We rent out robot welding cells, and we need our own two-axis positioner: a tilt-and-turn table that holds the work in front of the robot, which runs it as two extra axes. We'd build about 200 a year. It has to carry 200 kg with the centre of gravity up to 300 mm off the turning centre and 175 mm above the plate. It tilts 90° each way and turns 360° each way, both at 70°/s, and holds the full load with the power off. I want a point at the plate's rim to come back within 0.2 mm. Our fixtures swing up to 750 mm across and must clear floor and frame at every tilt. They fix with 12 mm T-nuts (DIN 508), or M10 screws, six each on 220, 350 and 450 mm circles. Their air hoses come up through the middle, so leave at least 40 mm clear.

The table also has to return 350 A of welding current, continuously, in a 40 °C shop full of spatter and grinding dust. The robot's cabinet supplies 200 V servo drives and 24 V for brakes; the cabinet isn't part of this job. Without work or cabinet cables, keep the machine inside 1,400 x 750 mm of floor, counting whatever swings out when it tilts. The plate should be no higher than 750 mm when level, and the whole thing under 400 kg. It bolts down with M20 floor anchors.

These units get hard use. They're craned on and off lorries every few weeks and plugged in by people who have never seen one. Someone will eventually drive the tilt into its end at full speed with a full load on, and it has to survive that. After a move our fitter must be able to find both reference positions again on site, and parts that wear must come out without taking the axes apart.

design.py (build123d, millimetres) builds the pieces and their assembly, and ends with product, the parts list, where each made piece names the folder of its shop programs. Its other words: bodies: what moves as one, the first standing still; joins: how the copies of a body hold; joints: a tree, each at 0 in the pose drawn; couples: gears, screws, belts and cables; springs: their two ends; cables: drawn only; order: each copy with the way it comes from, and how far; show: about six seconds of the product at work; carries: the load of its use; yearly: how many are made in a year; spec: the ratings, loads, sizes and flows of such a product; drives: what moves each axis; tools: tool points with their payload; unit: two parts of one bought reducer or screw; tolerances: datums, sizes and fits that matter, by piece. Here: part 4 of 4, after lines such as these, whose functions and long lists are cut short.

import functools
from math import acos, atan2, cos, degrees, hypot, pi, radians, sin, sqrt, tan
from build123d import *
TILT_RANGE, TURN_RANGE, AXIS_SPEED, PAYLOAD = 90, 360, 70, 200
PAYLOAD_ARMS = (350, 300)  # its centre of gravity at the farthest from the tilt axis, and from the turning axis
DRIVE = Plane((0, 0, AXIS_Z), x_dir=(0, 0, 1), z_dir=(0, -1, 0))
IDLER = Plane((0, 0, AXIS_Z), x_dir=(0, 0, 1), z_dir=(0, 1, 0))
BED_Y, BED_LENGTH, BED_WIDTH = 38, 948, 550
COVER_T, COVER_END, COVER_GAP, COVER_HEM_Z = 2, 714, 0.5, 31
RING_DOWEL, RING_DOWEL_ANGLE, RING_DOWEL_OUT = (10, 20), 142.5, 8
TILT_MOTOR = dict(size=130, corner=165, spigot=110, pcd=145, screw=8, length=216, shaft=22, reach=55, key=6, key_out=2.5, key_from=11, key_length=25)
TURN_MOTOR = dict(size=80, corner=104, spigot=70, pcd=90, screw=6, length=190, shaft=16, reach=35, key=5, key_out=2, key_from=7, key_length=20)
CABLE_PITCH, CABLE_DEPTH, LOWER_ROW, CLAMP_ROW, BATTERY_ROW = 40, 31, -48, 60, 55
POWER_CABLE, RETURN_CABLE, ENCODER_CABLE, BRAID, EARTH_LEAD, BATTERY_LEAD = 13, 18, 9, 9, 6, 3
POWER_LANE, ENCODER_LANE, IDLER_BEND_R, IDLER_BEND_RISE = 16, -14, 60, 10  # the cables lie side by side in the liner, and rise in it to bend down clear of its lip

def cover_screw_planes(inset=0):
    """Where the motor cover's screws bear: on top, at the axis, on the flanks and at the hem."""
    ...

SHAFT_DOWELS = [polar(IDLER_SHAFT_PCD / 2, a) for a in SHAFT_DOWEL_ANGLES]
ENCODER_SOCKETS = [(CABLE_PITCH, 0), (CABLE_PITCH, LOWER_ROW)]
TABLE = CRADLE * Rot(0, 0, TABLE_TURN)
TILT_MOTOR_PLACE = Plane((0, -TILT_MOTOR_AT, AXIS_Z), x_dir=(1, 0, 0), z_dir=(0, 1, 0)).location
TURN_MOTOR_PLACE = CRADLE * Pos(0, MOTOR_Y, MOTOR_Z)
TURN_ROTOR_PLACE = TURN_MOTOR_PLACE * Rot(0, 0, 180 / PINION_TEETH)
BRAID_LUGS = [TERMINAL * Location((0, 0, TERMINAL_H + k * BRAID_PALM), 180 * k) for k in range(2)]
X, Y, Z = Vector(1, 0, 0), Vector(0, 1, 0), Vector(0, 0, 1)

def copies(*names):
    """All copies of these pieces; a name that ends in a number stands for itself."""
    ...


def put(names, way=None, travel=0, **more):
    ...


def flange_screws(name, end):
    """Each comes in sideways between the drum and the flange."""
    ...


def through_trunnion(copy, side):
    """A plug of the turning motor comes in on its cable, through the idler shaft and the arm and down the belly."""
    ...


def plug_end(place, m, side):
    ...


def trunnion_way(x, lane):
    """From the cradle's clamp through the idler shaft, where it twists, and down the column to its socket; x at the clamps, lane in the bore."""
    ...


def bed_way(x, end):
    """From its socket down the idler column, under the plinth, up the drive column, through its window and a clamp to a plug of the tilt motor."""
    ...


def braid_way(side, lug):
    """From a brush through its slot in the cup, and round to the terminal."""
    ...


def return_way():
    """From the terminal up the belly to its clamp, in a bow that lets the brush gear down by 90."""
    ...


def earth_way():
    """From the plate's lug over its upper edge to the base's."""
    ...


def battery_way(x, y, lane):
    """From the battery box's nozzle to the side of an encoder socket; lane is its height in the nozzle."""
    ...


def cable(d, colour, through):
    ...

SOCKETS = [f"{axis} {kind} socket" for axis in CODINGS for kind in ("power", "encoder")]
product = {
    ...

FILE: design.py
    # Drives, supplies and the two-channel stop circuit stand in the robot's cabinet, which is fed with 380 V; the stop cuts both drives and drops both brakes.
    # 200 V three-phase, 16 A breaker, drive 7 (11 A, 25 A peak) -> Tilt power socket -> 4 x 2.5 mm2 with earth -> Power plug-2 -> tilt motor
    # 200 V three-phase, 10 A breaker, drive 8 (4.4 A, 13 A peak) -> Turn power socket -> 4 x 2.5 mm2 with earth -> Power plug-1 -> turning motor
    # 24 V, 2 A fuse, each drive's brake relay -> a 1 mm2 pair in that power cable -> brake (0.8 A tilt, 0.4 A turning)
    # 5 V, 0.2 A, each drive's encoder input -> its encoder socket -> four screened pairs (supply, data, battery, thermal protector) -> Encoder plug -> encoder
    # 3.6 V, 0.1 mA, battery box -> a two-core lead to each encoder socket, which keeps the turn counts
    # Welding return, 350 A: faceplate -> output flange -> pipe flange -> centre pipe -> collector ring -> two brushes -> 35 mm2 braids -> terminal -> 95 mm2 cable with EPDM insulation for 105 C -> Return socket
    # Protective earth: a core in each power cable earths its socket's plate and its motor, and through the gear case the cradle; a 16 mm2 lead bonds the plate to the base.
    # The earth screws and the covers' screws seat on bare metal. The table belongs to the welding circuit, and is insulated from earth.
    "cables": [
        cable(POWER_CABLE, "orange", bed_way(CABLE_PITCH, plug_end(TILT_MOTOR_PLACE, TILT_MOTOR, 1))),
        cable(ENCODER_CABLE, "green", bed_way(-CABLE_PITCH, plug_end(TILT_MOTOR_PLACE, TILT_MOTOR, -1))),
        cable(POWER_CABLE, "orange", [["cradle", plug_end(TURN_MOTOR_PLACE, TURN_MOTOR, 1), Y], *trunnion_way(CABLE_PITCH, POWER_LANE)]),
        cable(ENCODER_CABLE, "green", [["cradle", plug_end(TURN_MOTOR_PLACE, TURN_MOTOR, -1), Y], *trunnion_way(-CABLE_PITCH, ENCODER_LANE)]),
        cable(RETURN_CABLE, "black", [*return_way(), *trunnion_way(0, 0)]),
        *[cable(BRAID, "brown", braid_way(side, lug)) for side, lug in zip((1, -1), BRAID_LUGS)],
        cable(EARTH_LEAD, "#9ab52a", earth_way()),
        *[cable(BATTERY_LEAD, "red", battery_way(*p, lane)) for p, lane in zip(ENCODER_SOCKETS, (-2, 2))],
    ],
    # The harness is wired to the connector plate at the bench. Its loose ends, with their plugs and lug, are threaded in once the cradle hangs in the base; the belly is closed last.
    # Both reducers are filled with grease before the covers close, and each axis is mastered on the gauge pin.
    "order": [
        {"group": "pipe", "steps": [put("Pipe flange"), put("Centre pipe", -Z, 20)]},
        {"group": "cover", "steps": [put("Cover shell"), put("Cover back", -Y, 30)]},
        {"group": "turn motor", "steps": [
            put(["Turn stator", "Turn rotor", "Turn brake", "Turn encoder"]), put("Turn key", TURN_ROTOR_PLACE.x_axis.direction, 15), put("Pinion", Z, 45), put("Pinion screw", Z, 55)]},
        {"group": "hollow reducer", "steps": [
            put(["Turn reducer case", "Turn reducer output", "Turn reducer input"]), put("Turn reducer O-ring", in_place="opened"),
            put("Centre gear", -Z, 20), put("Centre gear screw", -Z, 30), put(["Gear bearing inner", "Gear bearing outer"], -Z, 20)]},
        {"group": "centre tube", "steps": [put("Centre tube"), put("Tube O-ring", in_place="opened")]},
        {"group": "turning unit", "steps": [
            put("Gear case"), put("Tube seal", -Z, 20), put(["Grease plug-3", "Grease plug-4"], -Z, 15), put("@hollow reducer", Z, 80), put("Turn reducer screw", Z, 60),
            put("@centre tube", Z, 130), put("Tube screw", Z, 40), put("Insulating disc", Z, 20), put("Output flange", Z, 25), put("Output dowel", Z, 50), put("Insulating bush", Z, 40),
            put("Output washer", Z, 30), put("Output spring washer", Z, 30), put("Output screw", Z, 60), put("Faceplate dowel", Z, 20), put("@pipe", Z, 480), put("Pipe screw", Z, 60),
            put("Turn motor O-ring-1", -Z, 15), put("Motor adapter", -Z, 15), put("Turn motor O-ring-2", -Z, 15), put("@turn motor", -Z, 350), put("Turn motor screw", -Z, 230),
            put("Pipe sleeve", -Z, 420), put("Collector ring", -Z, 100), put("Collector screw", TABLE.x_axis.direction, 45)]},
        {"group": "idler ring", "steps": [put("Idler ring"), put("Ring dowel-2", -Y, 20)]},
        {"group": "cradle", "steps": [
            put("Cradle"), put("@turning unit", Z, 460), put("Gear case screw", Z, 110), put("Table seal", Z, 30), put("@idler ring", Y, 15), *flange_screws("Idler flange screw", IDLER)]},
        {"group": "tilt motor", "steps": [put(["Tilt stator", "Tilt rotor", "Tilt brake", "Tilt encoder"]), put("Tilt key", X, 15), put("Tilt input gear", Y, 60), put("Draw bolt", Y, 60)]},
        {"group": "cartridge", "steps": [put("Idler cartridge"), put("Idler seal", Y, 50), put("Block dowel", Y, 25)]},
        {"group": "idler shaft", "steps": [
            put("Idler shaft"), put(copies("Shaft dowel")[:len(SHAFT_DOWELS)], -Y, 25), put(copies("Shaft dowel")[len(SHAFT_DOWELS):], Y, 25),
            put("Cable liner", -Y, 110), put(["Idler bearing inner", "Idler bearing outer"], Y, 60)]},
        *[{"group": block, "steps": [put(block), put(buffer, Y, 30)]} for block, buffer in zip(copies("Stop block"), copies("Stop buffer"))],
        {"group": "connector plate", "steps": [
            put("Connector plate"), put([*SOCKETS, "Return socket"], -Y, 30), put(["Power socket nut", "Encoder socket nut", "Return socket nut"], Y, 25),
            put("Battery box", Y, 15), put("Battery box screw", Y, 30), put("Cable clamp-1", -Y, 10), put("Column clamp screw", -Y, 60)]},
        put("Base"), put(["Tilt reducer case", "Tilt reducer output"], -Y, 100), put("Tilt reducer O-ring", in_place="opened"), put("Motor plate", -Y, 40),
        put("Tilt reducer screw", -Y, 80), put(["Grease plug-1", "Grease plug-2"], -Y, 15), put("Tilt motor O-ring", -Y, 10), put("@tilt motor", -Y, 110), put("Tilt motor screw", -Y, 225),
        put("Drive ring O-ring", Y, 20), put("Drive ring", Y, 30), put("Drive ring screw", Y, 70), put("Ring dowel-1", Y, 20),
        put("@cradle", path=[[0, RING_DOWEL_OUT + 1, 0], [0, 0, 480]]), *flange_screws("Drive flange screw", DRIVE),
        put("@cartridge", Y, 105), put("@idler shaft", Y, 135), put("Bearing spacer", Y, 60), put("Stop arm", Y, 60), put("Idler shaft screw", Y, 135), put("Cartridge screw", Y, 100),
        *[put(f"@{block}", Y, 60) for block in copies("Stop block")], put("Stop screw", Y, 80),
        put("Connector gasket", Y, 10), put("@connector plate", Y, 60), put("Connector plate screw", Y, 25), put(["Power plug-2", "Encoder plug-2"], -Z, 15),
        through_trunnion("Encoder plug-1", -1), through_trunnion("Power plug-1", 1), put("Cable clamp-2", path=[-10 * Z, -30 * Y, -280 * Z, 300 * X]), put("Cradle clamp screw", path=[-60 * Z, -30 * Y, -240 * Z, 300 * X]),
        {"group": "brush gear", "steps": [
            put("Brush plate"), put("Service cover", -Z, 25), put("Brush plate screw", -Z, 25), put("Brush spring", Z, 60), put("Brush", Z, 40), put("Brush guide screw", Z, 75),
            put("Terminal", Z, 35), put("Terminal screw", Z, 50), *[put(copy, Z, 30) for copy in copies("Braid lug")], put("Return lug", Z, 30), put("Terminal washer", Z, 30), put("Terminal nut", Z, 30)]},
        put("Service gasket", -Z, 30), put("@brush gear", path=[-90 * Z, 300 * X]), put("Service cover screw", path=[-40 * Z, 450 * X]),
        put("Earth lug", Y, 10), put("Earth washer", Y, 10), put(["Plate earth screw", "Base earth screw"], Y, 25), put("Cable clamp-3", -Y, 30), put("Wall clamp screw", -Y, 60),
        put("Idler gasket", Y, 10), put("Idler cover", Y, 10), put("Idler cover screw", Y, 20), put("Faceplate", Z, 20), put("Faceplate screw", Z, 45), put("@cover", -Y, 280),
        *[put(copy, plane.z_dir, 20) for copy, plane in zip(copies("Cover screw"), cover_screw_planes())], put("Eye bolt", Z, 40),
    ],
    "show": [{"move": {"tilt": 45}, "seconds": 0.8}, {"move": {"rotate": 180}, "seconds": 2.6, "steady": True}, {"move": {"tilt": TILT_RANGE}, "seconds": 0.8},
             {"move": {"rotate": TURN_RANGE}, "seconds": 2.6, "steady": True}, {"move": {"tilt": -45, "rotate": 180}, "seconds": 2.6}, {"move": {"tilt": 0, "rotate": 0}, "seconds": 2.6}],
    "carries": [{"on": ["Faceplate-1"], "newtons": PAYLOAD * 9.81}],
    "spec": {"grams": 340000, "size": [BED_WIDTH, COVER_END + BED_Y + BED_LENGTH / 2, None], "volts": 200,
             "loads": [{"joint": name, "newton_metres": round(PAYLOAD * 9.81 * arm / 1000)} for name, arm in (("tilt", hypot(*PAYLOAD_ARMS)), ("rotate", PAYLOAD_ARMS[1]))]},
}
